Subject: Pneumatic actuator for our automated valves, 8,000 a year

Hello,

We fit actuators to ball and butterfly valves and supply them to a large builder of process skids. He reopens our price every year, so we want our own double-acting pneumatic quarter-turn actuator, at €60 ex works or less with tooling spread over three years.

At 5.6 bar it must give 120 Nm at both ends of the turn and 60 Nm midway. Supply can reach 8.4 bar; the drive must then hold 180 Nm at the stem without permanent set. It must cover the full 90 degrees, and never hold a valve off its seat, within one second. The skids have small compressors, so a stroke may sweep 0.35 litre at most.

The valves have ISO 5211 flanges, F05 or F07, and 17 mm square stems up to 19 mm long, set either square to the pipe or at 45 degrees. The top must take switch boxes to VDI/VDE 3845: 80 x 30 mm hole pattern, shaft end 30 mm high. Our solenoid valve bolts straight on, with G1/8 ports 24 mm apart and the NAMUR fixing holes of that standard. Air to port 2 opens the valve, anticlockwise from above.

Valves stand close together. The housing must stay within 210 mm long, 100 mm wide and 100 mm high, without the shaft end. Small pipes carry the whole unit, so 3 kg is the limit.

It works at -20 to +80 °C on filtered air, gets splashed when the skid is washed, and nobody will grease it once it is installed.

Please tell us what you propose, and where you had to compromise.

Regards,
Purchasing, valve automation

**Design reasoning**

**What the valve asks of the air**

The valve needs 120 Nm when it leaves or reaches its seat, and half of that between. A drive with constant torque would waste air. With a tenth lost to friction, 120 Nm through 90° takes 120 × 1.57 / 0.9 = 209 J, which at 5.6 bar is 0.37 litre at any bore. That rules out a rack and pinion under the 0.35 litre limit.

A scotch yoke gives more torque at the ends, where its lever is longest. Ideal torque is 2·p·A·r/cos²a, with a measured from mid-stroke.

**Two pistons past one shaft**

At the same crank, one piston would need twice the area: a bore of 96 mm, and 108 mm across with 6 mm walls. The limit is 100 mm. Two opposed pistons share one 68 mm bore in an 80 mm square body. They load the shaft as a couple, with little side force.

Each piston gives 0.56 × 3,632 = 2.03 kN. With the pins 19.5 mm off the bore's axis, that makes 79 Nm midway. A crank of 21.5 mm would put the rollers 32.1 mm from the shaft at the inner stop, with no useful slot left inside the bore.

The swing leans 2° toward shut, where friction takes most. Ideal torque is then 171 Nm shut and 148 Nm open. The stroke is 39.1 mm, and both pistons sweep 2 × 3,632 × 39.1 = 0.28 litre.

Each piston reaches past the shaft with a forked arm. At the inner stop its nose lies 17.7 mm inside the other piston's hollow head. With flat heads the actuator would be 35 mm longer, 218 mm, and miss the limit.

**Rollers, slots and the yoke's thin web**

At 180 Nm each roller presses its slot harder in the open position than in the shut one, with 180,000 / (2 × 26.7) = 3.4 kN. The line contact on 16 mm of yoke sees about 1,200 MPa, so yoke and rollers are hardened tool steel.

The yoke has two open slots, 11.1 mm wide for 11 mm rollers. Two flats in its bore clock it on the shaft and leave 3.5 mm under each slot; a round bore would leave 2.1 mm. Two nested spring pins, 8 and 5 mm, fix it. The yoke is milled and broached, then hardened. Each slot is ground whole, because at mid-stroke the roller lies almost in the round end and would strike a step there.

**Keeping the arms off the shaft and off the bore**

At the start of a stroke the slots pull the arms inward. In the shut position at 120 Nm this presses each arm on the shaft with about 3.2 kN. Sliding there would eat the torque. The arms run opposite ways, so two loose acetal sleeves, 26.25 mm in diameter, roll between them like a pinion between racks. Contact pressure is about 100 MPa on the shorter sleeve. Acetal begins to yield at about 1.67 × 65 = 109 MPa when cool, and earlier at 80 °C, so this sleeve must change as set out below, and then needs a life test.

At the end of a stroke the slots push outward. Two filled PTFE pads beside each pin then slide on the bore, at 7.7 MPa when the stem carries 180 Nm. A PTFE guide ring on each head takes the tilt, so the polyurethane seal only seals. No bearing can be greased from outside. The steel rollers turn on steel pins, and their wear without grease has yet to be tested.

**A shaft that air pushes down**

The lower seal is 36 mm across and the upper 20 mm. At 8.4 bar, air pushes the shaft toward the valve with 0.84 × 704 = 590 N. A circlip, a washer and an acetal ring on top of the body take it.

The shaft is stainless 303, since its end is splashed. Its double-square socket accepts the stem either way. At 180 Nm the 23 mm seat below the yoke sees 180,000 / 2,377 = 76 MPa in shear.

**Air without hoses**

Port 2 opens into the middle chamber. Port 4 meets a 3.5 mm passage along the body, and a channel in each cap leads on to the end chamber. In one second each end takes 0.14 litre, or 15 m/s through the passage. The passage comes with the extrusion; drilling it 162 mm deep would be slow. The actuator has no cables or hoses of its own, because the solenoid valve bolts to the body.

**Where the price decides the process**

At 8,000 a year, dies pay for themselves on the large pieces:

- **Body:** extruded 6063, with valve pad, port pad, top pad and air passage in the profile. Without the 6 mm valve pad, the F07 drillings would break into the bore. Sawing, boring and tapping follow, then anodising, which gives the pistons a hard bore.
- **Pistons and caps:** die-cast A380, machined only where they fit, seal or stop. Milling 16,000 forked pistons from bar would not suit €60. Both pistons are one piece number. So are both caps: each has two mirrored channels, and a peg lets it seat only with one over the passage.
- **Small parts:** the lower shaft bearing, thrust ring and seals are moulded. The sleeves are turned from tube, the pads milled from strip.
- **Stops:** fixed, 1° beyond open and shut. Adjusting screws would add pieces and leak paths.

Screws, O-rings, guide rings, pins, washer and circlip are bought.

**Building it through the ends**

1. With the valve face up, the upper bush goes into its seat and the yoke is laid on it from one end.
2. The shaft comes down through both, carrying its lower seal, bearing and sleeve, until the ends of its flats meet the yoke.
3. Upper seal, ring, washer and circlip follow. The washer's thickness is chosen to centre the yoke.
4. The nested spring pins are pressed in along the bore.
5. The shaft is left 12 to 22° past open. Both pistons are pushed in together, and their rollers turn the yoke back.
6. The caps are fitted, and each M6 screw is tightened to 7 Nm with thread locker.

For service, the caps come off and the pistons slide out with their seals.

**Check against the request**

The model doesn't yet have the changes that this list asks for before release: it still has the 68 mm bore, the 80 mm body and a shorter sleeve of acetal.

- **120 Nm at the ends, 60 Nm midway:** missed at break-out once the grease has worn away, otherwise to be tested. It needs 70% efficiency shut, 81% open and 76% midway. I estimate 126, 125 and 72 Nm when greased. If friction rises to 0.15, break-out could fall to about 105 Nm. This is the thinnest margin. As nobody will grease it again, the bore must grow to 73 mm before release: 105 × (73/68)² = 121 Nm. The body must grow with it, to about 85 mm square, or the air passage would open into the bore. Pistons, caps, seals and the shaft's heights have to be worked out anew for that size. As 121 Nm leaves only 1% to spare, break-out must be tested with the grease worn away.
- **180 Nm at 8.4 bar:** missed by the shorter sleeve, the rest to be tested. The cross hole's mouths in the shaft bear 6 × 180,000 / (8 × 23²) = 255 MPa against a yield of 345, even if the pins carry everything. That is high for a reversing load, so it gets an endurance test. The shorter sleeve sees about 100 × √1.5 = 122 MPa and may keep a slight flat, and I expect the edges of the piston's pin hole to come close to yield. A flat is permanent set. Plain PEEK is stronger but no sure cure: about 1.4 times as stiff, it would see 122 × √1.4 = 144 MPa, and at 80 °C, with some 70 MPa of yield strength left, it begins to yield at 1.67 × 70 = 117 MPa. It also costs more, and rubs harder than acetal when dry, which break-out can't spare. Before release the sleeve's plastic, length and wall, and the metal round the pin hole, have to be worked out together with the larger bore, then tested at 180 Nm and 80 °C.
- **90°, valve never held off its seat:** the angle is met, with 92° between stops. Seating is to be tested, since play in the yoke and the valve's stem must stay within the spare 1° at each end. The angle can't be trimmed.
- **One second:** to be tested. At 80 mm/s a stroke takes 0.5 s.
- **0.35 litre:** met, 0.28, or 0.29 from stop to stop. With the 73 mm bore it is 0.33, or 0.34 from stop to stop.
- **210 x 100 x 100 mm:** met, 183 x 86 x 88, or about 183 x 91 x 93 with the larger body.
- **3 kg:** open. It is 2.64 kg with the 68 mm bore. The larger body adds about 0.14 kg, and the pistons, caps and shaft grow too, so the weight has to be worked out again before release.
- **Flanges and stem:** met. The socket takes stems up to 19 mm, square or at 45°. ISO 5211 rates F05 for 125 Nm only, so the full 180 Nm needs the F07 flange. Please tell us whether any F05 valve can need more than 125 Nm.
- **Switch box:** met. A pad 2 mm thick on the body's top gives the M5 threads the standard's 8 mm, and the shaft end stands 30 mm above it. Without the pad they would be 6 mm deep, because only about 1 mm is left between the drilling and the bore.
- **Solenoid valve and direction:** met. The G1/8 ports are 24 mm apart, the M5 holes lie in two rows 32 mm apart, and air to port 2 drives the pistons outward, which turns the shaft anticlockwise.
- **-20 to +80 °C, splashing, no greasing:** to be tested. The upper bush has 0.25 mm of play in its seat and outgrows the body by 0.14 mm at 80 °C. The yoke, rollers and piston pins are bare steel and the spring pins only blackened, so wet supply air would rust them. They need a rust-resistant steel or coating, unless you can confirm that the air is dried as well as filtered.
- **€60:** not costed. Pieces, assembly and tooling, the last spread over 24,000 actuators, have to be priced before release. The shared castings, the extruded pads and passage, and the fixed stops serve it.

One risk lies beyond the request. A valve that jams shut at 8.4 bar in a drive with hardly any friction could see 171 × 1.5 = 256 Nm, or 295 Nm with the 73 mm bore. The edges of the piston's pin hole, where only 2.3 mm of wall is left beside the sleeve's track, would then pass yield. So would the cross hole's mouths, if the pins alone carried the torque. A smaller pin would leave more wall but load the hole harder. I keep 8 mm for now and advise a pressure regulator set to 5.6 bar, but the risk stays open until you say whether the skids can have one. If not, the pin hole and the cross hole must be made stronger. Even with the regulator, such a jam could give, with the 73 mm bore, 171 × (73/68)² = 197 Nm, so the pin hole must be tested at that torque.

design.py (build123d, millimetres) builds the pieces and their assembly, and ends with product, the parts list, where each made piece names the folder of its shop programs. Its other words: bodies: what moves as one, the first standing still; joins: how the copies of a body hold; joints: a tree, each at 0 in the pose drawn; flexible: thin and springy; stops: copies that meet at the end of a range; loops: pins that close a linkage; order: each copy with the way it comes from, and how far; show: about six seconds of the product at work; along: threaded on before the wire is fixed; yearly: how many are made in a year; spec: the ratings, loads, sizes and flows of such a product; drives: what moves each axis. Part 1 of 2:

FILE: design.py
"""Double-acting pneumatic quarter-turn actuator with a scotch yoke: 120 Nm at 5.6 bar, flange F05/F07.

Pieces are placed in the actuator's own frame: X along the bore, Z up the shaft, the air ports toward -Y."""

from math import cos, hypot, pi, radians, sin, tan

from build123d import *


# Threads: major diameter, pitch, tap drill
M5, M6, M8, G1_8 = (5, 0.8, 4.2), (6, 1, 5), (8, 1.25, 6.8), (9.728, 0.907, 8.8)
DRILL_POINT = 140
EDGE, SMALL_EDGE = 0.5, 0.3  # edge breaks and lead-ins
LEAD_IN, LEAD_ANGLE = 0.6, 30  # radial depth and slope where a seal enters
LEAD_LENGTH = LEAD_IN / tan(radians(LEAD_ANGLE))

# Scotch yoke
BORE = 68
CRANK = 19.5  # from the bore's axis to each piston pin
SWING, OVERTRAVEL = 90, 1  # the stops lie beyond open and shut, so that play doesn't keep the valve off its seat
CANT = 2  # the swing leans toward shut, where the valve needs most torque and friction takes most
# Along the bore, from the shaft to each pin: with the valve open, with it shut, and at the outer and the inner stop
PIN_OPEN, PIN_SHUT, PIN_OUT, PIN_IN = (CRANK * tan(radians(SWING / 2 + over + lean)) for over in (0, OVERTRAVEL) for lean in (-CANT, CANT))
WORKING_BAR, MOST_BAR = 5.6, 8.4
RATED_TORQUE, RUN_TORQUE = 120, 60  # Nm; greased, it breaks the valve open with about 126, and gives 72 midway and 125 open
THRUST = WORKING_BAR / 10 * pi * BORE**2 / 4

# Body
BODY_LENGTH, SIDE, BEVEL, BODY_EDGE_R = 162, 80, 6, 1
PAD_HEIGHT = 6  # valve flange pad, as wide as the flat between the bevels
TOP_PAD = 2  # accessory pad, of the same width: gives the threads their full depth over the bore
TOP, FLANGE = SIDE / 2 + TOP_PAD, -SIDE / 2 - PAD_HEIGHT
SCREW_SQUARE, SCREW_LENGTH, SCREW_THREAD, SCREW_DRILL = 58, 20, 18, 21
SCREW_RELIEF = 3.5  # the threads begin this deep: each cap screw stretches over 8, and engages 12
ACCESSORY_X, ACCESSORY_Y = 80, 30  # VDI/VDE 3845
ACCESSORY_THREAD, ACCESSORY_DRILL = 8, 9.4  # the drilling is as deep as the wall over the bore allows
F05_CIRCLE, F05_THREAD, F05_DRILL = 50, 9, 11.5  # ISO 5211 F05
F07_CIRCLE, F07_THREAD, F07_DRILL = 70, 12, 15  # ISO 5211 F07
COLLAR_SEAT, COLLAR_SEAT_TOP = 36, -38
SUPPORT_SEAT = 33
BUSH_SEAT, BUSH_SEAT_TOP = 26.5, 39.2
GLAND = 23.2  # holds the upper O-ring, between support bush and outer ring
PASSAGE, PASSAGE_Y, PASSAGE_Z = 3.5, -33, -18  # feeds both end chambers
AIR_FACE, PORT_PAD = -SIDE / 2 - PAD_HEIGHT, 50  # pad for the solenoid valve
PORT_MIDDLE = BEVEL - SIDE / 2 + PORT_PAD / 2
PORT_PITCH, PORT_THREAD, PORT_DRILL = 24, 8, 14  # G1/8 ports of VDI/VDE 3845 (NAMUR)
PORT_2_Z, PORT_4_Z = PORT_MIDDLE + PORT_PITCH / 2, PORT_MIDDLE - PORT_PITCH / 2
NAMUR_ACROSS, NAMUR_THREAD, NAMUR_DRILL = 32, 8, 9.3  # four M5 of VDI/VDE 3845 (NAMUR), in two rows 32 apart
# Two, midway between the ports, take the solenoid valve's screws; one abreast of each port takes its coding pin, either way round
NAMUR_HOLES = [(side * NAMUR_ACROSS / 2, side * along) for along in (0, PORT_PITCH / 2) for side in (1, -1)]
STRIP_WIDTH, STRIP_Z, STRIP_THICK = 13, 7.7, 0.2
STRIP_BED, STRIP_BED_DEPTH = STRIP_WIDTH + 0.2, 0.4  # the rating strip lies in a shallow channel

# End cap
CAP_THICK, CAP_CORNER_R, CAP_EDGE_R, CAP_DRAFT = 10.5, 3, 2.5, 1.5
CORE_DRAFT, PIN_DRAFT = 4, 5
SKIM = 0.4  # machining stock on the die castings
SPIGOT, SPIGOT_LENGTH = BORE - 0.1, 2  # centres the cap and stops the piston
RECESS, RECESS_DEPTH, RECESS_R = 63, 6.7, 2  # room for the piston's crown
CAP_GROOVE_WIDTH, CAP_GROOVE_DEPTH = 2.6, 1.5
CAP_SEAL_R, CAP_SEAL_LOBE, CAP_SEAL_BLEND, CAP_SEAL_CORD = SPIGOT / 2 + SKIM + CAP_GROOVE_WIDTH / 2, 4.2, 4, 2
CHANNEL_WIDTH, CHANNEL_DEPTH = 4.2, 3  # from the passage to the recess
HEAD_SEAT, HEAD_DEPTH, SCREW_CLEAR, SCREW_CORE = 11.6, 6, 6.4, 5.8
CORING, CORING_X, CORING_Y, CORING_DEPTH = 4.2, 36, 19.5, 5.5  # thins the lumps beside the screw bosses
PEG, PEG_LENGTH, PEG_AT = 4, 3.5, 34.3  # in one corner: the cap seats only with its air channel over the passage
PEG_HOLE, PEG_HOLE_DEPTH = 4.5, 4.5

# Shaft
SHAFT, SHAFT_PLAY, SHAFT_TIP = 20, 0.04, TOP + 30  # height of VDI/VDE 3845
TIP, TIP_FLATS, TIP_LENGTH, TIP_TAPER = 18, 12, 13, 2
TIP_SLOT, TIP_THREAD, TIP_DRILL = 4, 12, 15  # 4 x 4 slot and M6 of VDI/VDE 3845
SHAFT_FOOT = FLANGE + 0.5
COLLAR, COLLAR_TOP = COLLAR_SEAT - 0.5, -39.8
JOURNAL, JOURNAL_PLAY, JOURNAL_TOP = 30, 0.25, -26  # the play covers the moulded support's scatter
SHOULDER, SHOULDER_TOP, ROOT_R = 25.5, -21, 0.8  # the shaft roller stands on it
HUB, HUB_FLATS, HUB_TOP = 23, 20.2, 7.5  # the yoke's seat: two flats clock the yoke, and it lies on their ends
SOCKET, SOCKET_DEPTH = 17, 19  # double square of ISO 5211
SOCKET_PILOT, SOCKET_DRILL, SOCKET_POINT, SOCKET_CHAMFER = 18.25, 22, 118, 0.7
LOWER_RING, LOWER_CORD, LOWER_RING_Z, LOWER_GROOVE, LOWER_GROOVE_WIDTH = 32.5, 2, -42.4, 32.8, 2.7
UPPER_CORD, UPPER_RING_Z = 2, (BUSH_SEAT_TOP + TOP) / 2
CROSS_PIN, CROSS_PIN_CORE, CROSS_PIN_LENGTH = 8, 5, 40  # DIN 1481, one inside the other
OUTER_RING, OUTER_RING_THICK = 29, 1
WASHER, WASHER_THICK = 28, 1  # DIN 988 shim: its thickness is chosen at assembly, to centre the yoke in the forks
CLIP_GROOVE, CLIP_GROOVE_WIDTH, CLIP_THICK, CLIP_BACK, CLIP_LUG, CLIP_EYE = 19, 1.3, 1.2, 2.6, 4, 2  # DIN 471
CLIP_Z = TOP + OUTER_RING_THICK + WASHER_THICK
CLIP_TURN = 25

# Yoke, rollers and acetal sleeves
YOKE_THICK, YOKE_WIDTH, YOKE_FLAT, YOKE_TIP_R, YOKE_TAPER, YOKE_CORNER_R = 16, 44, 12, 32.4, 22, 2
YOKE_PLAY, YOKE_BORE_R = 0.12, 1  # on its seat, and the corners of its bore
YOKE_ANGLE = 90 + SWING / 2 - CANT  # of its slots to the bore, with the valve open
CROSS_ANGLE = YOKE_ANGLE - 90  # the cross hole is square to the slots, so the yoke is right either way up
FORK = YOKE_THICK + 0.8
ROLLER, ROLLER_BORE, ROLLER_LENGTH = 11, 8.05, FORK - 0.3
SLOT_WIDTH, SLOT_BOTTOM = ROLLER + 0.1, CRANK - ROLLER / 2 - 0.3
SLOT_END = SLOT_BOTTOM + SLOT_WIDTH / 2  # centre of each slot's round end, which is ground flush with the flanks: the roller lies in it at mid-stroke
PIN, PIN_LENGTH, PIN_HOLE = 8, 40, 8.02  # ISO 8734 (DIN 6325), a push fit; the piston supports shut it in
# The arms run opposite ways, so both sleeves roll between them like a pinion between two racks
BUSH_PLAY = 0.25  # in its seat: the acetal swells with damp, and outgrows the body by 0.14 at 80 C
SLEEVE, SLEEVE_PLAY, SLEEVE_END_PLAY = BUSH_SEAT - BUSH_PLAY, 0.1, 0.2
SLEEVE_END = YOKE_THICK / 2 + SLEEVE_END_PLAY
SUPPORT_FLANGE, SUPPORT_FLANGE_THICK, SUPPORT_LENGTH, SEAT_PLAY = 35.6, 1.5, 6, 0.1
GATE_FLAT = 17.1  # from the axis to a flat on the support's flange, which keeps the gate's stub off the body

# Piston: x runs from its pin toward the nose
RIM, RIM_LAND = BORE - 1, 1.3
GUIDE_RING_WIDTH, GUIDE_RING_THICK, GUIDE_RING_PLAY, GUIDE_RING_GAP, GUIDE_GROOVE_WIDTH = 5.6, 1.5, 0.08, 2, 5.7
GUIDE_GROOVE = BORE - GUIDE_RING_PLAY - 2 * GUIDE_RING_THICK
BAND_WIDTH, BAND_THICK, BAND_GROOVE_WIDTH = 3.2, 1.5, 3.4  # the sliding seal floats in its groove and takes no side load
PISTON_RING, PISTON_CORD = 61, 2.5
RIM_BACK = -(BODY_LENGTH / 2 - SPIGOT_LENGTH - PIN_OUT)  # turned: it meets the cap's spigot at the outer stop
RIM_FRONT = RIM_BACK + 3 * RIM_LAND + GUIDE_GROOVE_WIDTH + BAND_GROOVE_WIDTH
GUIDE_RING_X, BAND_X = RIM_BACK + RIM_LAND + GUIDE_GROOVE_WIDTH / 2, RIM_FRONT - RIM_LAND - BAND_GROOVE_WIDTH / 2
CROWN, CROWN_HEIGHT, CROWN_WALL, RIM_FACED = 60, 8.1, 3.2, 61.6
CROWN_BACK = RIM_BACK - CROWN_HEIGHT
CUP, CUP_FLOOR, CUP_MOUTH, CUP_DRAFT, CAST_R = 55, CROWN_BACK + CROWN_WALL, 2, 3, 1.5
LAND_Y, LAND_LENGTH, LAND_WIDTH, LAND_CUTTER, LAND_FACE = -17.5, 31, 7, 8, CUP_FLOOR + 0.2  # milled: the other piston's nose meets it at the inner stop
NOSE = -LAND_FACE - 2 * PIN_IN
NOSE_START, NOSE_ROOT, NOSE_ROOT_R, NOSE_TIP_R, FORK_MOUTH = 3, 5.5, 26.7, 25, 7.5
ARM_R, ARM_FACE, CHEEK_OUT = BORE / 2 - 1, SLEEVE / 2 + SLEEVE_PLAY, 23.5
EYE_OUT, EYE_START = 20.5, -5  # the cheeks step down to the pin's ends
ARM_DRAFT, NOSE_DRAFT, ARM_STOCK, ARM_FILLET = 1.05, 2.5, 0.3, 0.6
ARM_FACE_START, ARM_FACE_R = -28, 3
FORK_CUTTER, FORK_PATH = 63, [(60, 3), (-6, 3), (-13, 0)]  # a side-and-face cutter sweeps the room for the yoke
BRIDGE_R, BRIDGE_END = 28, -24
GUSSET_Z, GUSSET_THICK, GUSSET_FOOT, GUSSET_R = 11.4, 4.4, -8.5, 15.5
RIB_Y, RIB_THICK, RIB_HEIGHT = -9, 3.4, 10
TROUGH_X, TROUGH_LENGTH, TROUGH_WIDTH, TROUGH_FLOOR, TROUGH_DRAFT, CORE_TIP_R = -26.3, 38, 4, 12.5, 3, 1  # slides core each cheek out to a channel
PIN_CORE, PIN_CORE_DEPTH = 7, 14
HOLLOW_Y, HOLLOW_Z, HOLLOW_R, HOLLOW_CORNER, HOLLOW_DEPTH = 15.6, 11, 27.2, 2.5, 19.5  # cored from the crown into each cheek's root
GUIDE_LENGTH, GUIDE_WIDTH, GUIDE_R, GUIDE_X, GUIDE_ANGLE, GUIDE_FLOOR = 21, 13, 3.5, -8.8, 32, 30.4  # the piston supports lie abreast of the pin
GUIDE_PLAY, GUIDE_GRIP = 0.1, 0.06  # in the bore, and tight in their pockets

ON_BASE = (Align.CENTER, Align.CENTER, Align.MIN)


def slope(angle):
    return tan(radians(angle))


def half_section(points, plane=Plane.XZ):
    """The closed outline of a turned shape."""
    with BuildSketch(plane) as outline:
        Polygon(*points, align=None)
    return outline.sketch


def inside_corners(part):
    """The sharp edges of a part at which the metal closes round the air."""
    found = []
    for edge in part.edges():
        at = edge @ 0.5
        normals = [face.normal_at(at) for face in part.faces() if any(edge.is_same(e) for e in face.edges())]
        if len(normals) == 2 and normals[0].dot(normals[1]) < 0.95 and part.is_inside(at + (normals[0] - normals[1]) / 20):
            found.append(edge)
    return found


class TappedHole(BasePartObject):
    """A chamfered thread at its major diameter, with the tap drill's hole and point below it."""

    def __init__(self, thread, depth, drilled):
        major, core = thread[0] / 2, thread[2] / 2
        point = core / slope(DRILL_POINT / 2)
        outline = [(0, 0), (major + SMALL_EDGE, 0), (major, -SMALL_EDGE), (major, -depth), (core, -depth), (core, -drilled), (0, -drilled - point)]
        with BuildPart(mode=Mode.PRIVATE) as hole:
            revolve(half_section(outline), Axis.Z)
        super().__init__(hole.part, mode=Mode.SUBTRACT)


def body_section(flange_stock=0):
    """The extrusion's outside, as Y and Z: a bevelled square with the flange pad, the port pad, the top pad and the rating strip's channel."""
    side, flat, pad_top, flange = SIDE / 2, SIDE / 2 - BEVEL, PORT_MIDDLE + PORT_PAD / 2, FLANGE - flange_stock
    with BuildSketch() as section:
        Polygon(
            (flat, flange), (flat, -side), (side, -flat), (side, flat), (flat, side), (flat, TOP), (-flat, TOP), (-flat, side), (-side, flat),
            (-side, pad_top), (AIR_FACE, pad_top), (AIR_FACE, -flat), (-side, -flat), (-flat, -side), (-flat, flange), align=None,
        )
        fillet([v for v in section.vertices() if flange_stock or v.Y > FLANGE + EDGE], BODY_EDGE_R)
        with Locations((SIDE / 2, STRIP_Z)):
            Trapezoid(STRIP_BED + 2 * STRIP_BED_DEPTH, STRIP_BED_DEPTH, 45, rotation=90, align=(Align.CENTER, Align.MIN), mode=Mode.SUBTRACT)
    return section.sketch


def make_body():
    end = BODY_LENGTH / 2
    with BuildPart() as body:
        with BuildSketch(Plane.YZ):
            add(body_section())
            with Locations((PASSAGE_Y, PASSAGE_Z)):
                Circle(PASSAGE / 2, mode=Mode.SUBTRACT)
        extrude(amount=end, both=True)

        # Cylinder bore, with a lead-in for the seals at each end
        r = BORE / 2
        bore = [(-end, 0), (-end, r + LEAD_IN), (LEAD_LENGTH - end, r), (end - LEAD_LENGTH, r), (end, r + LEAD_IN), (end, 0)]
        revolve(half_section(bore, Plane.XY), Axis.X, mode=Mode.SUBTRACT)

        # Shaft seats, stepping down from the valve face
        seats = [
            (0, FLANGE), (COLLAR_SEAT / 2 + LEAD_IN, FLANGE), (COLLAR_SEAT / 2, FLANGE + LEAD_LENGTH), (COLLAR_SEAT / 2, COLLAR_SEAT_TOP),
            (SUPPORT_SEAT / 2 + SMALL_EDGE, COLLAR_SEAT_TOP), (SUPPORT_SEAT / 2, COLLAR_SEAT_TOP + SMALL_EDGE), (SUPPORT_SEAT / 2, 0),
            (BUSH_SEAT / 2, 0), (BUSH_SEAT / 2, BUSH_SEAT_TOP),
            (GLAND / 2, BUSH_SEAT_TOP), (GLAND / 2, TOP - SMALL_EDGE / slope(LEAD_ANGLE)), (GLAND / 2 + SMALL_EDGE, TOP), (0, TOP),
        ]
        revolve(half_section(seats), Axis.Z, mode=Mode.SUBTRACT)

        # Cap screws, with a clearance hole ahead of each thread
        with Locations(Plane.YZ.offset(end), Plane.ZY.offset(end)):
            with GridLocations(SCREW_SQUARE, SCREW_SQUARE, 2, 2):
                TappedHole(M6, SCREW_THREAD, SCREW_DRILL)
                CounterSinkHole(SCREW_CLEAR / 2, SCREW_CLEAR / 2 + SMALL_EDGE, SCREW_RELIEF, 90)

        # Holes for the caps' pegs
        with Locations(*[Pos(s * end, PEG_AT, -s * PEG_AT) * Rot(0, s * 90, 0) for s in (-1, 1)]):
            CounterSinkHole(PEG_HOLE / 2, PEG_HOLE / 2 + SMALL_EDGE, PEG_HOLE_DEPTH, 90)

        # Accessory face, VDI/VDE 3845
        with Locations(Plane.XY.offset(TOP)):
            with GridLocations(ACCESSORY_X, ACCESSORY_Y, 2, 2):
                TappedHole(M5, ACCESSORY_THREAD, ACCESSORY_DRILL)

        # Valve face, ISO 5211
        with Locations(Plane.YX.offset(-FLANGE)):
            with PolarLocations(F05_CIRCLE / 2, 4, 45):
                TappedHole(M6, F05_THREAD, F05_DRILL)
            with PolarLocations(F07_CIRCLE / 2, 4, 45):
                TappedHole(M8, F07_THREAD, F07_DRILL)

        # Air face: port 2 opens into the middle chamber, port 4 into the passage
        with Locations(Plane.XZ.offset(-AIR_FACE)), Locations((0, PORT_MIDDLE)):
            with GridLocations(0, PORT_PITCH, 1, 2):
                TappedHole(G1_8, PORT_THREAD, PORT_DRILL)
            with Locations(*NAMUR_HOLES):
                TappedHole(M5, NAMUR_THREAD, NAMUR_DRILL)
    return body.part


def cap_seal_line(grow=0):
    """What the cap's O-ring encloses: the bore, and the air passage at either end of the body."""
    with BuildSketch() as enclosed:
        Circle(CAP_SEAL_R + grow)
        with Locations((PASSAGE_Z, PASSAGE_Y), (-PASSAGE_Z, PASSAGE_Y)):
            Circle(CAP_SEAL_LOBE + grow)
        fillet([v for v in enclosed.vertices() if v.Y < -1 and abs(hypot(v.X, v.Y) - CAP_SEAL_R - grow) < 1e-3], CAP_SEAL_BLEND - grow)
    return enclosed.sketch


def cap_casting():
    """The cap as it leaves the die: joint face toward -Z, with stock on that face and round the spigot."""
    core = slope(CORE_DRAFT)
    with BuildPart() as cap:
        with BuildSketch(Plane.XY.offset(-SKIM)) as outline:
            Rectangle(SIDE, SIDE)
            chamfer(outline.vertices(), BEVEL)
            fillet(outline.vertices(), CAP_CORNER_R)
        extrude(amount=CAP_THICK + SKIM, taper=CAP_DRAFT)
        fillet(cap.faces().sort_by(Axis.Z)[-1].edges(), CAP_EDGE_R)

        # Spigot and recess
        low = -SPIGOT_LENGTH - SKIM
        with BuildSketch(Plane.XY.offset(-SKIM)):
            Circle(SPIGOT / 2 + SKIM)
        extrude(amount=-SPIGOT_LENGTH, taper=CORE_DRAFT)
        with BuildSketch(Plane.XZ) as recess:
            Polygon((0, low), (RECESS / 2, low), (RECESS / 2 - core * (RECESS_DEPTH - low), RECESS_DEPTH), (0, RECESS_DEPTH), align=None)
            fillet(recess.vertices().group_by(Axis.Y)[-1].sort_by(Axis.X)[-1], RECESS_R)
        revolve(axis=Axis.Z, mode=Mode.SUBTRACT)

        # Seal groove
        path = cap_seal_line().wire()
        with BuildSketch(Plane(path @ 0, x_dir=(0, 0, 1), z_dir=path % 0)):
            RectangleRounded(2 * CAP_GROOVE_DEPTH, CAP_GROOVE_WIDTH, EDGE)
        sweep(path=path, mode=Mode.SUBTRACT)

        # Two air channels, so that one casting fits both ends
        for mouth in (Vector(PASSAGE_Z, PASSAGE_Y), Vector(-PASSAGE_Z, PASSAGE_Y)):
            with BuildSketch(Plane.XY.offset(low)):
                SlotCenterPoint(mouth.normalized() * RECESS / 2, mouth, CHANNEL_WIDTH)
            extrude(amount=CHANNEL_DEPTH - low, taper=CORE_DRAFT, mode=Mode.SUBTRACT)

        # Coring outside the seal, except where the air channels thin the wall
        spots = [(i * CORING_X, j * CORING_Y) for i in (1, -1) for j in (1, -1)] + [(i * CORING_Y, CORING_X) for i in (1, -1)]
        with Locations((0, 0, -SKIM)), Locations(*spots):
            Cone(CORING / 2, CORING / 2 - core * (CORING_DEPTH + SKIM), CORING_DEPTH + SKIM, align=ON_BASE, mode=Mode.SUBTRACT)

        # Peg
        with BuildSketch(Plane.XY.offset(-SKIM)):
            with Locations((PEG_AT, PEG_AT)):
                Circle(PEG / 2)
        extrude(amount=SKIM - PEG_LENGTH, taper=PIN_DRAFT)

        # Cored seats and holes for the screws
        seat = CAP_THICK - HEAD_DEPTH
        with Locations((0, 0, seat)), GridLocations(SCREW_SQUARE, SCREW_SQUARE, 2, 2):
            Cone(HEAD_SEAT / 2 - core * HEAD_DEPTH, HEAD_SEAT / 2, HEAD_DEPTH, align=ON_BASE, mode=Mode.SUBTRACT)
        fillet(cap.edges().filter_by_position(Axis.Z, seat - 0.01, seat + 0.01).filter_by(lambda e: e.is_closed), EDGE)
        with Locations((0, 0, -SKIM)), GridLocations(SCREW_SQUARE, SCREW_SQUARE, 2, 2):
            Cone(SCREW_CORE / 2 - slope(PIN_DRAFT) * (seat + SKIM), SCREW_CORE / 2, seat + SKIM, align=ON_BASE, mode=Mode.SUBTRACT)
    return cap.part


def make_end_cap():
    with BuildPart() as cap:
        add(cap_casting())

        # Joint face and spigot are skimmed, the screw holes drilled out
        r, low = SPIGOT / 2, -SPIGOT_LENGTH
        skim = [(0, low), (r - SMALL_EDGE, low), (r, low + SMALL_EDGE), (r, 0), (CAP_SEAL_R, 0), (CAP_SEAL_R, 2 * low), (0, 2 * low)]
        revolve(half_section(skim), Axis.Z, mode=Mode.SUBTRACT)
        with BuildSketch():
            Circle(SIDE)
            Circle(r + SKIM / 2, mode=Mode.SUBTRACT)
            with Locations((PEG_AT, PEG_AT)):
                Circle(PEG / 2, mode=Mode.SUBTRACT)
        extrude(amount=low, mode=Mode.SUBTRACT)
        with GridLocations(SCREW_SQUARE, SCREW_SQUARE, 2, 2):
            Hole(SCREW_CLEAR / 2)
    return cap.part


def piston_arm():
    """The forked arm as cast: every face has draft along X, and those that are milled have stock."""
    draft = slope(ARM_DRAFT)
    root, tip = CUP_FLOOR - 1, NOSE + ARM_STOCK

    def fork_face(x):
        return FORK / 2 - ARM_STOCK - draft / 2 * (FORK_MOUTH - x)

    def side_view(*stations):
        """Rows of x, lower z and upper z."""
        return half_section([(x, low) for x, low, _ in stations] + [(x, high) for x, _, high in reversed(stations)])

    # Two cheeks, which carry the pin
    with BuildPart() as cheek:
        with BuildSketch():
            Polygon((root, ARM_FACE - ARM_STOCK - draft / 2 * (tip - root)), (tip, ARM_FACE - ARM_STOCK), (tip, BORE), (root, BORE), align=None)
        extrude(amount=BORE)
        rows = [(x, fork_face(x), CHEEK_OUT - draft / 2 * x) for x in (-2 * BORE, EYE_START + EYE_OUT - CHEEK_OUT)]
        rows += [(x, fork_face(x), EYE_OUT - draft / 2 * x) for x in (EYE_START, FORK_MOUTH)]
        # Beyond the roller the fork opens out as a lead-in, and stays as cast
        rows += [(FORK_MOUTH + run, FORK / 2 + slope(NOSE_DRAFT) * run, rows[-1][2] - draft / 2 * run) for run in (1, NOSE)]
        extrude(side_view(*rows), amount=2 * BORE, both=True, mode=Mode.INTERSECT)

    # A gusset under each cheek, curved round the shaft's sleeves
    with BuildPart() as gusset:
        front = -PIN_IN - GUSSET_R
        with BuildSketch():
            Polygon((root, GUSSET_FOOT - 1), (front - GUSSET_R / 2, GUSSET_FOOT), (-PIN_IN, ARM_FACE + 1), (root, ARM_FACE + 1), align=None)
            with Locations((-PIN_IN, 0)):
                Circle(GUSSET_R, mode=Mode.SUBTRACT)
        extrude(amount=BORE)
        rows = [(x, GUSSET_Z - GUSSET_THICK / 2 + draft * (x - front), GUSSET_Z + GUSSET_THICK / 2 - draft * (x - front)) for x in (-2 * BORE, 0)]
        extrude(side_view(*rows), amount=BORE, both=True, mode=Mode.INTERSECT)

    # A rib across the cup leads the gussets' load into the rim
    with BuildPart() as rib:
        top, half = CUP_FLOOR + RIB_HEIGHT, RIB_THICK / 2
        wide = half + slope(NOSE_DRAFT) * (top - root)
        with BuildSketch():
            Polygon((root, RIB_Y - wide), (top, RIB_Y - half), (top, RIB_Y + half), (root, RIB_Y + wide), align=None)
        extrude(amount=BORE)

    # A bridge joins the cheeks behind the yoke's sweep
    with BuildPart() as bridge:
        with BuildSketch():
            Polygon((root, BRIDGE_R - draft * (BRIDGE_END - root)), (BRIDGE_END, BRIDGE_R), (BRIDGE_END, BORE), (root, BORE), align=None)
        extrude(amount=FORK, both=True)

    # Cheeks, gussets and rib stand on the cup's floor with fillets
    with BuildPart() as foot:
        add([cheek.part, gusset.part, rib.part])
        mirror(about=Plane.XY)
        with BuildSketch(Plane.YZ.offset(CUP_FLOOR)):
            Circle(1.5 * BORE)
        extrude(amount=-CROWN_WALL)
        fillet([e for e in inside_corners(foot.part) if e.center().X < CUP_FLOOR + EDGE or e.length > CRANK], ARM_FILLET)

    with BuildPart() as arm:
        add(cheek.part)
        mirror(about=Plane.XY)
        add(bridge.part)
        fillet([e for e in inside_corners(arm.part) if e.length > CRANK and e.center().Y < BORE / 2], ARM_FILLET)
        add(foot.part)

        # The arm follows the bore, and its nose fits the other piston's cup
        taper, inside_rim = (NOSE_ROOT_R - NOSE_TIP_R) / (NOSE - NOSE_ROOT), RIM_FRONT - 2 * CUP_MOUTH
        envelope = [
            (root + EDGE, 0), (root + EDGE, CUP / 2), (inside_rim, CUP / 2 + EDGE), (inside_rim, ARM_R), (NOSE_START, ARM_R - draft / 2 * (NOSE_START - inside_rim)),
            (NOSE_START, NOSE_ROOT_R + NOSE_ROOT - NOSE_START), (NOSE_ROOT, NOSE_ROOT_R), (NOSE + 1, NOSE_TIP_R - taper), (NOSE + 1, 0),
        ]
        revolve(half_section(envelope), Axis.X, mode=Mode.INTERSECT)
    return arm.part


def cheek_core(side):
    """The slide that cores the upper (1) or the lower (-1) cheek: a trough along its neutral line, and a lead for the pin's hole."""
    with BuildPart() as core:
        with BuildSketch(Plane.XY.offset(CHEEK_OUT + 1)):
            with Locations((TROUGH_X, CRANK)):
                SlotOverall(TROUGH_LENGTH, TROUGH_WIDTH)
        extrude(amount=TROUGH_FLOOR - CHEEK_OUT - 1, taper=TROUGH_DRAFT)
        fillet(core.faces().sort_by(Axis.Z)[0].edges(), CORE_TIP_R)
        with Locations((0, CRANK, CHEEK_OUT + 1)):
            Cone(PIN_CORE / 2 - slope(TROUGH_DRAFT) * PIN_CORE_DEPTH, PIN_CORE / 2, PIN_CORE_DEPTH, align=(Align.CENTER, Align.CENTER, Align.MAX))
        if side < 0:
            mirror(about=Plane.XY, mode=Mode.REPLACE)
    return core.part


def piston_casting():
    """The piston as it leaves the die, which parts at the back of the rim."""
    back = RIM_BACK - ARM_STOCK
    with BuildPart() as piston:
        # Head: a cup, open toward the shaft, its mouth bevelled for the other piston's nose
        with BuildSketch(Plane.XZ) as head:
            Polygon(
                (CROWN_BACK, 0), (CUP_FLOOR, 0), (CUP_FLOOR, CUP / 2 - slope(CUP_DRAFT) * (RIM_FRONT - CUP_MOUTH - CUP_FLOOR)), (RIM_FRONT - CUP_MOUTH, CUP / 2), (RIM_FRONT, CUP / 2 + CUP_MOUTH),
                (RIM_FRONT, RIM / 2 + ARM_STOCK), (back, RIM / 2 + ARM_STOCK + slope(CAP_DRAFT) * (RIM_FRONT - back)), (back, CROWN / 2),
                (CROWN_BACK, CROWN / 2 - slope(CUP_DRAFT) * (back - CROWN_BACK)), align=None,
            )
            fillet([v for v in head.vertices() if v.X <= CUP_FLOOR + 1e-6 and v.Y > 1], CAST_R)
            fillet(head.vertices().sort_by_distance((back, CROWN / 2, 0))[0], ARM_FILLET)
        revolve(axis=Axis.X)
        add(piston_arm())
        fillet([e for e in inside_corners(piston.part) if abs(e.center().X - RIM_FRONT) < 1e-3], ARM_FILLET)

        # Coring of the cheeks, from the sides and from the crown
        add([cheek_core(1), cheek_core(-1)], mode=Mode.SUBTRACT)
        with BuildPart(mode=Mode.SUBTRACT) as hollows:
            with BuildSketch(Plane.YZ.offset(CROWN_BACK)) as mouth:
                Circle(HOLLOW_R)
                with Locations((HOLLOW_Y, HOLLOW_Z)):
                    Rectangle(BORE, BORE, align=Align.MIN, mode=Mode.INTERSECT)
                fillet(mouth.vertices(), HOLLOW_CORNER)
            extrude(amount=HOLLOW_DEPTH, taper=NOSE_DRAFT)
            fillet(hollows.faces().sort_by(Axis.X)[-1].edges(), CORE_TIP_R)
            mirror(about=Plane.XY)

        # Stop land on the cup's floor
        with BuildSketch(Plane.YZ.offset(CUP_FLOOR)):
            with Locations((LAND_Y, 0)):
                SlotOverall(LAND_LENGTH, LAND_WIDTH, rotation=90)
        extrude(amount=LAND_FACE + ARM_STOCK - CUP_FLOOR)
    return piston.part


def guide_plane(side):
    """The floor of a piston support's pocket; side is 1 or -1."""
    outward = Vector(0, cos(radians(GUIDE_ANGLE)), side * sin(radians(GUIDE_ANGLE)))
    return Plane(Vector(GUIDE_X, 0, 0) + outward * GUIDE_FLOOR, x_dir=(1, 0, 0), z_dir=outward)


# Root diameter, middle and width of the rim's grooves
PISTON_GROOVES = {"guide ring": (GUIDE_GROOVE, GUIDE_RING_X, GUIDE_GROOVE_WIDTH), "sliding seal": (PISTON_RING, BAND_X, BAND_GROOVE_WIDTH)}


def make_piston():
    with BuildPart() as piston:
        add(piston_casting())

        # Turned rim: its back is the outer stop; one groove takes the guide ring, the other the sliding seal and its O-ring
        r = RIM / 2
        turned = [
            (CROWN_BACK, BORE), (CROWN_BACK, RIM_FACED / 2), (RIM_BACK, RIM_FACED / 2), (RIM_BACK, r - SMALL_EDGE), (RIM_BACK + SMALL_EDGE, r),
            (RIM_FRONT - SMALL_EDGE, r), (RIM_FRONT, r - SMALL_EDGE), (RIM_FRONT + 1, r - SMALL_EDGE), (RIM_FRONT + 1, BORE),
        ]
        with BuildSketch():
            Polygon(*turned, align=None)
            for root, x, width in PISTON_GROOVES.values():
                with Locations((x, root / 2)):
                    Rectangle(width, CRANK, align=(Align.CENTER, Align.MIN))
        revolve(axis=Axis.X, mode=Mode.SUBTRACT)

        # Milled in one setting: the track for the shaft's sleeves, its lead-in, and both faces of the inner stop
        with BuildSketch() as track:
            Polygon(
                (ARM_FACE_START, 0), (NOSE + 1, 0), (NOSE + 1, BORE), (NOSE, BORE), (NOSE, ARM_FACE + EDGE), (NOSE - EDGE, ARM_FACE), (ARM_FACE_START, ARM_FACE), align=None,
            )
            fillet(track.vertices().sort_by_distance((ARM_FACE_START, ARM_FACE, 0))[0], ARM_FACE_R)
        extrude(amount=r, both=True, mode=Mode.SUBTRACT)
        with BuildSketch(Plane.YZ.offset(LAND_FACE)):
            with Locations((LAND_Y, 0)):
                SlotCenterToCenter(LAND_LENGTH - LAND_WIDTH, LAND_CUTTER, rotation=90)
        extrude(amount=1, mode=Mode.SUBTRACT)

        # Milled fork
        with BuildSketch():
            for a, b in zip(FORK_PATH, FORK_PATH[1:]):
                SlotCenterPoint((Vector(a) + Vector(b)) / 2, b, FORK_CUTTER)
        extrude(amount=FORK / 2, both=True, mode=Mode.SUBTRACT)

        # Reamed hole for the pin
        with Locations((0, CRANK, EYE_OUT)):
            CounterSinkHole(PIN_HOLE / 2, PIN / 2 + SMALL_EDGE, counter_sink_angle=90)

        # Pockets for the piston supports
        with BuildSketch(guide_plane(1), guide_plane(-1)):
            RectangleRounded(GUIDE_LENGTH, GUIDE_WIDTH, GUIDE_R)
        extrude(amount=GUIDE_WIDTH, mode=Mode.SUBTRACT)
    return piston.part


def support_outline():
    with BuildSketch() as outline:
        RectangleRounded(GUIDE_LENGTH + GUIDE_GRIP, GUIDE_WIDTH + GUIDE_GRIP, GUIDE_R + GUIDE_GRIP / 2)
    return outline.sketch


def make_piston_support():
    """A filled PTFE pad, crowned to the bore."""
    with BuildPart() as pad:
        extrude(support_outline(), amount=GUIDE_WIDTH)
        with Locations((0, 0, -GUIDE_FLOOR)):
            Cylinder((BORE - GUIDE_PLAY) / 2, 2 * GUIDE_LENGTH, rotation=(0, 90, 0), mode=Mode.INTERSECT)
    return pad.part


def make_sliding_seal():
    """A polyurethane band as it sits in the bore: the O-ring beneath presses it out."""
    with BuildPart() as band:
        with BuildSketch():
            Circle(BORE / 2)
            Circle(BORE / 2 - BAND_THICK, mode=Mode.SUBTRACT)
        extrude(amount=BAND_WIDTH / 2, both=True)
    return band.part


def make_roller():
    with BuildPart() as roller:
        Cylinder(ROLLER / 2, ROLLER_LENGTH)
        Hole(ROLLER_BORE / 2)
        chamfer(roller.edges().filter_by(GeomType.CIRCLE), SMALL_EDGE)
    return roller.part


def yoke_outline(slot_width=SLOT_WIDTH):
    """A hub with tapered flanks and an open slot toward +X and -X; its tips are rounded to clear the bore."""
    flat, side = YOKE_FLAT / 2, YOKE_WIDTH / 2
    half = [(YOKE_WIDTH, side - (YOKE_WIDTH - flat) * slope(YOKE_TAPER)), (flat, side)]
    half += [(-x, y) for x, y in reversed(half)]
    with BuildSketch() as outline:
        Polygon(*half, *[(-x, -y) for x, y in half], align=None)
        Circle(YOKE_TIP_R, mode=Mode.INTERSECT)
        fillet([v for v in outline.vertices() if abs(v.Y) > 1], YOKE_CORNER_R)
        with PolarLocations(SLOT_END + CRANK, 2):
            SlotCenterToCenter(2 * CRANK, slot_width, mode=Mode.SUBTRACT)
        chamfer([v for v in outline.vertices() if abs(v.X) > CRANK + ROLLER / 2 and abs(v.Y) < slot_width / 2 + 0.01], SMALL_EDGE)
    return outline.sketch


def yoke_bore():
    """Round, with a flat under each slot, which leaves a thick web there."""
    with BuildSketch() as bore:
        Circle((HUB + YOKE_PLAY) / 2)
        Rectangle(HUB_FLATS + YOKE_PLAY, 2 * HUB, mode=Mode.INTERSECT)
        fillet([v for v in bore.vertices() if abs(v.X) > 1 and abs(v.Y) > 1], YOKE_BORE_R)
    return bore.sketch


def cross_hole_mouths(across, angle):
    """Both ends of the spring pins' hole, which runs at that angle to X."""
    return [Rot(0, 0, angle + turn) * Pos(across / 2, 0, 0) * Rot(0, 90, 0) for turn in (0, 180)]


def make_yoke():
    with BuildPart() as yoke:
        extrude(yoke_outline(), amount=YOKE_THICK / 2, both=True)
        extrude(yoke_bore(), amount=YOKE_THICK, both=True, mode=Mode.SUBTRACT)
        chamfer([e for face in yoke.faces().filter_by(Plane.XY) for e in face.inner_wires()[0].edges()], SMALL_EDGE)
        with Locations(*cross_hole_mouths(YOKE_WIDTH, 90)):
            CounterSinkHole(CROSS_PIN / 2, CROSS_PIN / 2 + EDGE, YOKE_WIDTH / 2, 90)
    return yoke.part


def shaft_outline():
    """Radius and height of the turned shaft, from its foot to its tip, without the grooves."""
    collar, journal, hub, stem, tip = COLLAR / 2, (JOURNAL - JOURNAL_PLAY) / 2, (HUB - SHAFT_PLAY) / 2, (SHAFT - SHAFT_PLAY) / 2, TIP / 2
    neck, shoulder = SHAFT_TIP - TIP_LENGTH, SHOULDER / 2
    return [
        (collar - EDGE, SHAFT_FOOT), (collar, SHAFT_FOOT + EDGE), (collar, COLLAR_TOP), (journal, COLLAR_TOP), (journal, JOURNAL_TOP),
        (shoulder, JOURNAL_TOP + journal - shoulder), (shoulder, SHOULDER_TOP), (hub, SHOULDER_TOP), (hub, HUB_TOP - hub + stem), (stem, HUB_TOP),
        (stem, neck - TIP_TAPER), (tip, neck), (tip, SHAFT_TIP - EDGE), (tip - EDGE, SHAFT_TIP),
    ]


# Root diameter, lower edge and width of the shaft's grooves
SHAFT_GROOVES = {
    "lower O-ring": (LOWER_GROOVE, LOWER_RING_Z - LOWER_GROOVE_WIDTH / 2, LOWER_GROOVE_WIDTH),
    "circlip": (CLIP_GROOVE, CLIP_Z + CLIP_THICK + 0.05 - CLIP_GROOVE_WIDTH, CLIP_GROOVE_WIDTH),
}


def make_shaft():
    with BuildPart() as shaft:
        with BuildSketch(Plane.XZ) as outline:
            Polygon((0, SHAFT_FOOT), *shaft_outline(), (0, SHAFT_TIP), align=None)
            fillet([v for v in outline.vertices() if abs(v.Y - SHOULDER_TOP) < 1e-6 and v.X < HUB / 2], ROOT_R)
            for root, low, width in SHAFT_GROOVES.values():
                with Locations((root / 2, low)):
                    Rectangle(SHAFT, width, align=Align.MIN, mode=Mode.SUBTRACT)
        revolve(axis=Axis.Z)

        # Flats, slot and thread for a switch box or positioner
        with BuildSketch(Plane.XY.offset(SHAFT_TIP)):
            Rectangle(2 * SHAFT, 2 * SHAFT)
            Rectangle(2 * SHAFT, TIP_FLATS, mode=Mode.SUBTRACT)
        extrude(amount=-TIP_LENGTH, mode=Mode.SUBTRACT)
        with Locations((0, 0, SHAFT_TIP)), GridLocations(0, TIP_FLATS, 1, 2):
            Box(2 * SHAFT, EDGE * 2**0.5, EDGE * 2**0.5, rotation=(45, 0, 0), mode=Mode.SUBTRACT)
        with Locations((0, 0, SHAFT_TIP)):
            Box(2 * SHAFT, TIP_SLOT, 2 * TIP_SLOT, mode=Mode.SUBTRACT)
            TappedHole(M6, TIP_THREAD, TIP_DRILL)

        # Socket for the valve's stem: two squares, broached one after the other; the chips of each are drilled out of the room below
        r = SOCKET_PILOT / 2
        pilot = [(0, 0), (r + SOCKET_CHAMFER, 0), (r, SOCKET_CHAMFER), (r, SOCKET_DRILL), (0, SOCKET_DRILL + r / slope(SOCKET_POINT / 2))]
        revolve(half_section([(x, SHAFT_FOOT + z) for x, z in pilot]), Axis.Z, mode=Mode.SUBTRACT)
        with BuildSketch(Plane.XY.offset(SHAFT_FOOT)):
            Rectangle(SOCKET, SOCKET)
            Rectangle(SOCKET, SOCKET, rotation=45)
        extrude(amount=SOCKET_DEPTH, mode=Mode.SUBTRACT)

        # Flats for the yoke, and the cross hole for the spring pins
        with BuildSketch(Plane.XY.offset(-YOKE_THICK / 2)):
            with PolarLocations(HUB_FLATS / 2 + HUB / 2, 2, YOKE_ANGLE):
                Rectangle(HUB, HUB)
        extrude(amount=YOKE_THICK, mode=Mode.SUBTRACT)
        with Locations(*cross_hole_mouths(HUB, CROSS_ANGLE)):
            CounterSinkHole(CROSS_PIN / 2, CROSS_PIN / 2 + EDGE, HUB / 2, 90)
    return shaft.part


def make_shaft_support():
    """Lower bearing, with a thrust flange."""
    foot, top, bore, seat = COLLAR_SEAT_TOP - SUPPORT_FLANGE_THICK, COLLAR_SEAT_TOP + SUPPORT_LENGTH, JOURNAL / 2, (SUPPORT_SEAT - SEAT_PLAY) / 2
    with BuildPart() as support:
        outline = [
            (bore, foot + EDGE), (bore + EDGE, foot), (SUPPORT_FLANGE / 2, foot), (SUPPORT_FLANGE / 2, COLLAR_SEAT_TOP), (seat, COLLAR_SEAT_TOP),
            (seat, top - EDGE), (seat - EDGE, top), (bore, top),
        ]
        revolve(half_section(outline), Axis.Z)
        with Locations((GATE_FLAT, 0, foot)):
            Box(SUPPORT_FLANGE, SUPPORT_FLANGE, SUPPORT_FLANGE_THICK, align=(Align.MIN, Align.CENTER, Align.MIN), mode=Mode.SUBTRACT)
    return support.part


# Bore, lower and upper end of the two acetal sleeves on which the arms roll
SLEEVES = {
    "Support bush": (SHAFT + SLEEVE_PLAY, SLEEVE_END, BUSH_SEAT_TOP - SLEEVE_END_PLAY),
    "Shaft roller": (HUB + SLEEVE_PLAY, SHOULDER_TOP, -SLEEVE_END),
}


def sleeve(bore, low, high):
    inner, outer = bore / 2, SLEEVE / 2
    with BuildPart() as tube:
        outline = [
            (inner + EDGE, low), (outer - SMALL_EDGE, low), (outer, low + SMALL_EDGE), (outer, high - SMALL_EDGE), (outer - SMALL_EDGE, high),
            (inner + EDGE, high), (inner, high - EDGE), (inner, low + EDGE / slope(LEAD_ANGLE)),
        ]
        revolve(half_section(outline), Axis.Z)
    return tube.part


def make_support_bush():
    """The upper cheeks roll on it, and its top is the shaft's upper bearing."""
    return sleeve(*SLEEVES["Support bush"])


def make_shaft_roller():
    """The lower cheeks roll on it."""
    return sleeve(*SLEEVES["Shaft roller"])


def flat_ring(outer, inner, thick):
    with BuildPart() as ring:
        with BuildSketch():
            Circle(outer / 2)
            Circle(inner / 2, mode=Mode.SUBTRACT)
        extrude(amount=thick)
    return ring.part


def make_outer_ring():
    """Thrust ring under the washer, which also shuts the upper O-ring in: air in the middle chamber pushes the shaft toward the valve."""
    return flat_ring(OUTER_RING, SHAFT + 2 * SEAT_PLAY, OUTER_RING_THICK)


def make_rating_strip():
    with BuildPart() as strip:
        Box(BODY_LENGTH, STRIP_WIDTH, STRIP_THICK, align=ON_BASE)
    return strip.part


# Bought parts


def make_washer():
    return flat_ring(WASHER, SHAFT, WASHER_THICK)


def make_circlip():
    """DIN 471, its lugs toward -Y."""
    r, gap, offset_y = CLIP_GROOVE / 2, 1.5, 0.5
    with BuildPart() as clip:
        with BuildSketch():
            with Locations((0, offset_y)):
                Circle(r + CLIP_BACK - offset_y)
            with Locations((0, -r - CLIP_LUG / 4)):
                RectangleRounded(gap + 2 * CLIP_LUG, 1.5 * CLIP_LUG, CLIP_EYE)
            Circle(r, mode=Mode.SUBTRACT)
            Rectangle(gap, SHAFT, align=(Align.CENTER, Align.MAX), mode=Mode.SUBTRACT)
            with Locations((0, -r - CLIP_LUG / 2 + offset_y / 2)), GridLocations(gap + CLIP_LUG, 0, 2, 1):
                Circle(CLIP_EYE / 2, mode=Mode.SUBTRACT)
        extrude(amount=CLIP_THICK)
    return clip.part


def make_cap_screw():
    """ISO 4762 M6."""
    d = M6[0]
    with BuildPart() as screw:
        Cylinder(5, d, align=ON_BASE)
        Cylinder(d / 2, SCREW_LENGTH, align=(Align.CENTER, Align.CENTER, Align.MAX))
        rims = screw.edges().filter_by(GeomType.CIRCLE).sort_by(Axis.Z)
        chamfer([rims[0], rims[-1]], EDGE)
        with BuildSketch(Plane.XY.offset(d)):
            RegularPolygon(2.5, 6, major_radius=False)
        extrude(amount=-3.3, mode=Mode.SUBTRACT)
    return screw.part


def make_piston_pin():
    with BuildPart() as pin:
        Cylinder(PIN / 2, PIN_LENGTH)
        chamfer(pin.edges().filter_by(GeomType.CIRCLE), EDGE)
    return pin.part


def make_spring_pin(outer, wall):
    """DIN 1481 as driven in, its slit toward +X."""
    with BuildPart() as pin:
        Cylinder(outer / 2, CROSS_PIN_LENGTH)
        chamfer(pin.edges().filter_by(GeomType.CIRCLE), EDGE)
        Hole(outer / 2 - wall)
        Box(outer, wall / 2, CROSS_PIN_LENGTH, align=(Align.MIN, Align.CENTER, Align.CENTER), mode=Mode.SUBTRACT)
    return pin.part


def make_guide_ring():
    """Filled PTFE strip with a scarf cut toward +X, as it lies in its groove."""
    with BuildPart() as ring:
        Cylinder(GUIDE_GROOVE / 2 + GUIDE_RING_THICK, GUIDE_RING_WIDTH)
        Hole(GUIDE_GROOVE / 2)
        Box(BORE, GUIDE_RING_GAP, BORE / 4, rotation=(45, 0, 0), align=(Align.MIN, Align.CENTER, Align.CENTER), mode=Mode.SUBTRACT)
    return ring.part


def make_o_ring(bore, cord):
    with BuildPart() as ring:
        Torus((bore + cord) / 2, cord / 2)
    return ring.part


def make_cap_o_ring():
    """A round O-ring, as it lies in the cap's lobed groove."""
    path = cap_seal_line().wire()
    with BuildPart() as ring:
        with BuildSketch(Plane(path @ 0, z_dir=path % 0)):
            Circle(CAP_SEAL_CORD / 2)
        sweep(path=path)
    return ring.part


LYING = Location((0, 0, -AIR_FACE), (90, 0, 0))  # from the actuator's frame to the bench


def point(x, y, z):
    return [round(v, 3) for v in (LYING * Pos(x, y, z)).position]


def way(x, y, z):
    return [x, -z, y]

if __name__ == "__main__":
    caps = [LYING * Pos(s * BODY_LENGTH / 2, 0, 0) * Rot(0, s * 90, 0) for s in (-1, 1)]
    pistons = [LYING * Rot(0, 0, turn) * Pos(-PIN_OPEN, 0, 0) for turn in (0, 180)]
    rims = [at * Pos(BAND_X, 0, 0) * Rot(0, 90, 0) for at in pistons]
    yoke_at = LYING * Rot(0, 0, YOKE_ANGLE)
    cross_at = LYING * Rot(0, 0, CROSS_ANGLE) * Rot(0, 90, 0)
    screw_seats = [Pos(0, 0, CAP_THICK - HEAD_DEPTH) * at for at in GridLocations(SCREW_SQUARE, SCREW_SQUARE, 2, 2)]

    end_cap, cap_o_ring, cap_screw = make_end_cap(), make_cap_o_ring(), make_cap_screw()
    piston, piston_support, piston_pin, roller = make_piston(), make_piston_support(), make_piston_pin(), make_roller()
    sliding_seal, piston_o_ring, guide_ring = make_sliding_seal(), make_o_ring(PISTON_RING, PISTON_CORD), make_guide_ring()

    assembly = Compound(children=[
        LYING * make_body(),  # Body-1
        *[at * end_cap for at in caps],  # End cap
        *[at * Pos(0, 0, CAP_GROOVE_DEPTH / 2) * cap_o_ring for at in caps],  # Cap O-ring
        *[at * seat * cap_screw for at in caps for seat in screw_seats],  # Cap screw
        LYING * Pos(0, SIDE / 2 - STRIP_BED_DEPTH, STRIP_Z) * Rot(-90, 0, 0) * make_rating_strip(),  # Rating strip-1
        LYING * make_shaft(),  # Shaft-1
        LYING * make_shaft_support(),  # Shaft support-1
        LYING * make_support_bush(),  # Support bush-1
        LYING * make_shaft_roller(),  # Shaft roller-1
        LYING * Pos(0, 0, LOWER_RING_Z) * make_o_ring(LOWER_RING, LOWER_CORD),  # Lower shaft O-ring-1
        LYING * Pos(0, 0, UPPER_RING_Z) * make_o_ring(SHAFT, UPPER_CORD),  # Upper shaft O-ring-1
        LYING * Pos(0, 0, TOP) * make_outer_ring(),  # Outer ring-1
        LYING * Pos(0, 0, TOP + OUTER_RING_THICK) * make_washer(),  # Washer-1
        LYING * Pos(0, 0, CLIP_Z) * Rot(0, 0, CLIP_TURN) * make_circlip(),  # Circlip-1
        yoke_at * make_yoke(),  # Yoke-1
        cross_at * Rot(0, 0, 90) * make_spring_pin(CROSS_PIN, (CROSS_PIN - CROSS_PIN_CORE) / 2),  # Outer spring pin-1
        cross_at * Rot(0, 0, -90) * make_spring_pin(CROSS_PIN_CORE, 1),  # Inner spring pin-1
        *[at * piston for at in pistons],  # Piston
        *[at * Pos(0, CRANK, 0) * piston_pin for at in pistons],  # Piston pin
        *[at * Pos(0, CRANK, 0) * roller for at in pistons],  # Roller
        *[at * guide_plane(side).location * piston_support for at in pistons for side in (1, -1)],  # Piston support
        *[at * sliding_seal for at in rims],  # Sliding seal
        *[at * piston_o_ring for at in rims],  # Piston O-ring
        *[at * Pos(GUIDE_RING_X, 0, 0) * Rot(0, 90, 0) * guide_ring for at in pistons],  # Guide ring
    ])

UP_SHAFT, DOWN_SHAFT = way(0, 0, 1), way(0, 0, -1)
ALONG_SLOT = way(cos(radians(YOKE_ANGLE)), sin(radians(YOKE_ANGLE)), 0)
ALONG_CROSS_PIN = way(cos(radians(CROSS_ANGLE)), sin(radians(CROSS_ANGLE)), 0)
SIDES = [(1, "left", -1), (2, "right", 1)]  # copy number, name and the way along X to that end
SHAFT_RANGE = [-SWING - OVERTRAVEL, OVERTRAVEL]
PISTON_RANGE = [round(PIN_OPEN - PIN_OUT, 3), round(PIN_OPEN + PIN_IN, 3)]
STROKE = round(PIN_OPEN + PIN_SHUT, 3)


def piston_steps(n, s):
    """Fitting out one piston on the bench. The pin is pushed in as far as the lower support, and the upper one shuts it in."""
    pads = [way(0, -s * cos(radians(GUIDE_ANGLE)), side * sin(radians(GUIDE_ANGLE))) for side in (1, -1)]
    return [
        {"put": [f"Piston-{n}"]},
        {"put": [f"Piston support-{2 * n}"], "from": pads[1], "travel": 12},
        {"put": [f"Roller-{n}"], "from": [-s, 0, 0], "travel": 40},
        {"put": [f"Piston pin-{n}"], "from": UP_SHAFT, "travel": 60},
        {"put": [f"Piston support-{2 * n - 1}"], "from": pads[0], "travel": 12},
        {"put": [f"Piston O-ring-{n}"], "from": [s, 0, 0], "travel": 25},
        {"put": [f"Sliding seal-{n}"], "from": [s, 0, 0], "travel": 25},
        {"put": [f"Guide ring-{n}"], "from": [s, 0, 0], "travel": 25},
    ]


def cap_steps(n, s):
    return [
        {"group": f"cap {n}", "steps": [{"put": [f"End cap-{n}"]}, {"put": [f"Cap O-ring-{n}"], "from": [-s, 0, 0], "travel": 12}]},
        {"put": [f"@cap {n}"], "from": [s, 0, 0], "travel": 30},
        {"put": [f"Cap screw-{4 * n - k}" for k in range(4)], "from": [s, 0, 0], "travel": 35},
    ]


product = {
    "name": "Double-acting scotch yoke valve actuator, 120 Nm, F05/F07",
    "yearly": 8000,
    "pieces": {
        "Body": {"folder": "body", "material": "aluminium 6063-T6", "finish": "satin anodised aluminium"},
        "End cap": {"folder": "end_cap", "material": "aluminium A380", "finish": "black paint"},  # EN AB 46100
        "Piston": {"folder": "piston", "material": "aluminium A380", "finish": "aluminium"},  # EN AB 46100
        "Shaft": {"folder": "shaft", "material": "stainless steel 303", "finish": "stainless steel"},  # cold-drawn, to a yield of 345 MPa or more
        "Yoke": {"folder": "yoke", "material": "tool steel O1", "finish": "steel"},
        "Roller": {"folder": "roller", "material": "tool steel O1", "finish": "steel"},
        "Shaft support": {"folder": "shaft_support", "material": "acetal (POM)", "finish": "white plastic"},
        "Support bush": {"folder": "support_bush", "material": "acetal (POM)", "finish": "white plastic"},
        "Shaft roller": {"folder": "shaft_roller", "material": "acetal (POM)", "finish": "white plastic"},
        "Outer ring": {"folder": "outer_ring", "material": "acetal (POM)", "finish": "grey plastic"},
        "Piston support": {"folder": "piston_support", "material": "PTFE", "finish": "dark grey plastic"},  # carbon-graphite filled
        "Sliding seal": {"folder": "sliding_seal", "material": "TPU", "finish": "#c9a23a plastic"},  # 55 Shore D
        "Rating strip": {"folder": "rating_strip", "material": "PET", "finish": "black plastic"},
        # The cap screws go in with medium-strength thread locker, at 7 Nm
        "Cap screw": {"bought": f"ISO4762 M6x{SCREW_LENGTH}", "material": "stainless steel 304", "finish": "stainless steel"},
        "Cap O-ring": {"bought": "O-ring NBR 70 Shore, 73 x 2, laid in a lobed groove", "material": "rubber NBR", "finish": "black rubber", "grams": 1},
        "Piston O-ring": {"bought": f"ORING {PISTON_RING}x{PISTON_CORD}", "material": "rubber NBR", "finish": "black rubber"},
        "Lower shaft O-ring": {"bought": f"ORING {LOWER_RING}x{LOWER_CORD}", "material": "rubber FKM", "finish": "black rubber"},
        "Upper shaft O-ring": {"bought": f"ORING {SHAFT}x{UPPER_CORD}", "material": "rubber FKM", "finish": "black rubber"},
        "Guide ring": {"bought": f"piston guide ring, carbon-filled PTFE, scarf cut, {BORE} x {GUIDE_RING_WIDTH} x {GUIDE_RING_THICK}", "material": "PTFE", "finish": "dark grey plastic", "grams": 3.6, "flexible": True},
        "Piston pin": {"bought": f"ISO 8734 (DIN 6325) hardened dowel pin {PIN} m6 x {PIN_LENGTH}", "material": "bearing steel 100Cr6", "finish": "steel", "grams": 15.7},
        "Outer spring pin": {"bought": f"DIN 1481 spring pin {CROSS_PIN} x {CROSS_PIN_LENGTH}", "material": "spring steel", "finish": "blackened steel", "grams": 9},
        "Inner spring pin": {"bought": f"DIN 1481 spring pin {CROSS_PIN_CORE} x {CROSS_PIN_LENGTH}", "material": "spring steel", "finish": "blackened steel", "grams": 3.9},
        "Washer": {"bought": f"DIN 988 shim washer {SHAFT} x {WASHER} x {WASHER_THICK}", "material": "stainless steel 304", "finish": "stainless steel", "grams": 2.4},
        "Circlip": {"bought": f"DIN 471 circlip {SHAFT} x {CLIP_THICK}", "material": "stainless spring steel 301", "finish": "stainless steel", "grams": 1.3, "flexible": True},
    },
    "bodies": {
        "housing": ["Body-1"],
        **{name.lower(): [f"{name}-1"] for name in SLEEVES},
        # The washer is loose under the circlip, and may slip on it
        "shaft": ["Shaft-1", "Yoke-1", "Outer spring pin-1", "Inner spring pin-1", "Lower shaft O-ring-1", "Washer-1", "Circlip-1"],
        **{f"{name} piston": [f"Piston-{n}", f"Piston pin-{n}", f"Sliding seal-{n}", f"Piston O-ring-{n}", f"Guide ring-{n}", f"Piston support-{2 * n - 1}", f"Piston support-{2 * n}"] for n, name, _ in SIDES},
        **{f"{name} roller": [f"Roller-{n}"] for n, name, _ in SIDES},
    },
    "joins": [
        ["Outer spring pin-1", "Shaft-1", "press"],
        ["Outer spring pin-1", "Yoke-1", "press"],
        ["Inner spring pin-1", "Outer spring pin-1", "press"],
        *[[f"Piston support-{2 * n - k}", f"Piston-{n}", "press"] for n, _, _ in SIDES for k in (1, 0)],
        ["Circlip-1", "Shaft-1", "snap"],
        ["Rating strip-1", "Body-1", "glue"],
    ],
    "joints": [
        {"name": "shaft", "type": "hinge", "on": "housing", "moves": "shaft", "at": point(0, 0, 0), "axis": UP_SHAFT, "range": SHAFT_RANGE},
        *[{"name": f"{name} piston", "type": "slide", "on": "housing", "moves": f"{name} piston", "at": point(s * (PIN_OPEN - GUIDE_RING_X), 0, 0), "axis": [-s, 0, 0], "range": PISTON_RANGE} for _, name, s in SIDES],
        *[{"name": name.lower(), "type": "hinge", "on": "shaft", "moves": name.lower(), "at": point(0, 0, (low + high) / 2), "axis": UP_SHAFT} for name, (_, low, high) in SLEEVES.items()],
        *[{"name": f"{name} roller", "type": "hinge", "on": f"{name} piston", "moves": f"{name} roller", "at": point(s * PIN_OPEN, -s * CRANK, 0), "axis": UP_SHAFT} for _, name, s in SIDES],
    ],
    "loops": [{"between": ["shaft", f"{name} roller"], "type": "slot", "at": point(s * PIN_OPEN, -s * CRANK, 0), "axis": UP_SHAFT, "along": ALONG_SLOT} for _, name, s in SIDES],
    "stops": [
        {"joint": "shaft", "at": SHAFT_RANGE[1], "between": ["Piston-1", "End cap-1"]},
        {"joint": "shaft", "at": SHAFT_RANGE[0], "between": ["Piston-1", "Piston-2"]},
        *[{"joint": f"{name} piston", "at": PISTON_RANGE[0], "between": [f"Piston-{n}", f"End cap-{n}"]} for n, name, _ in SIDES],
        *[{"joint": f"{name} piston", "at": PISTON_RANGE[1], "between": ["Piston-1", "Piston-2"]} for _, name, _ in SIDES],
    ],
    # The only supply is air, from an outside 5/2 valve. Port 2 feeds the middle chamber and opens the valve anticlockwise;
    # port 4 feeds both end chambers and shuts it. Forces are at 5.6 and at 8.4 bar. There is no brake, sensor or cable.
    # The two drives share their air and are tied by the yoke: they are one axis
    "drives": [{"joint": f"{name} piston", "by": ["Body-1", f"Piston-{n}"], "rated": round(THRUST, -1), "peak": round(THRUST * MOST_BAR / WORKING_BAR, -1), "speed": 80} for n, name, _ in SIDES],
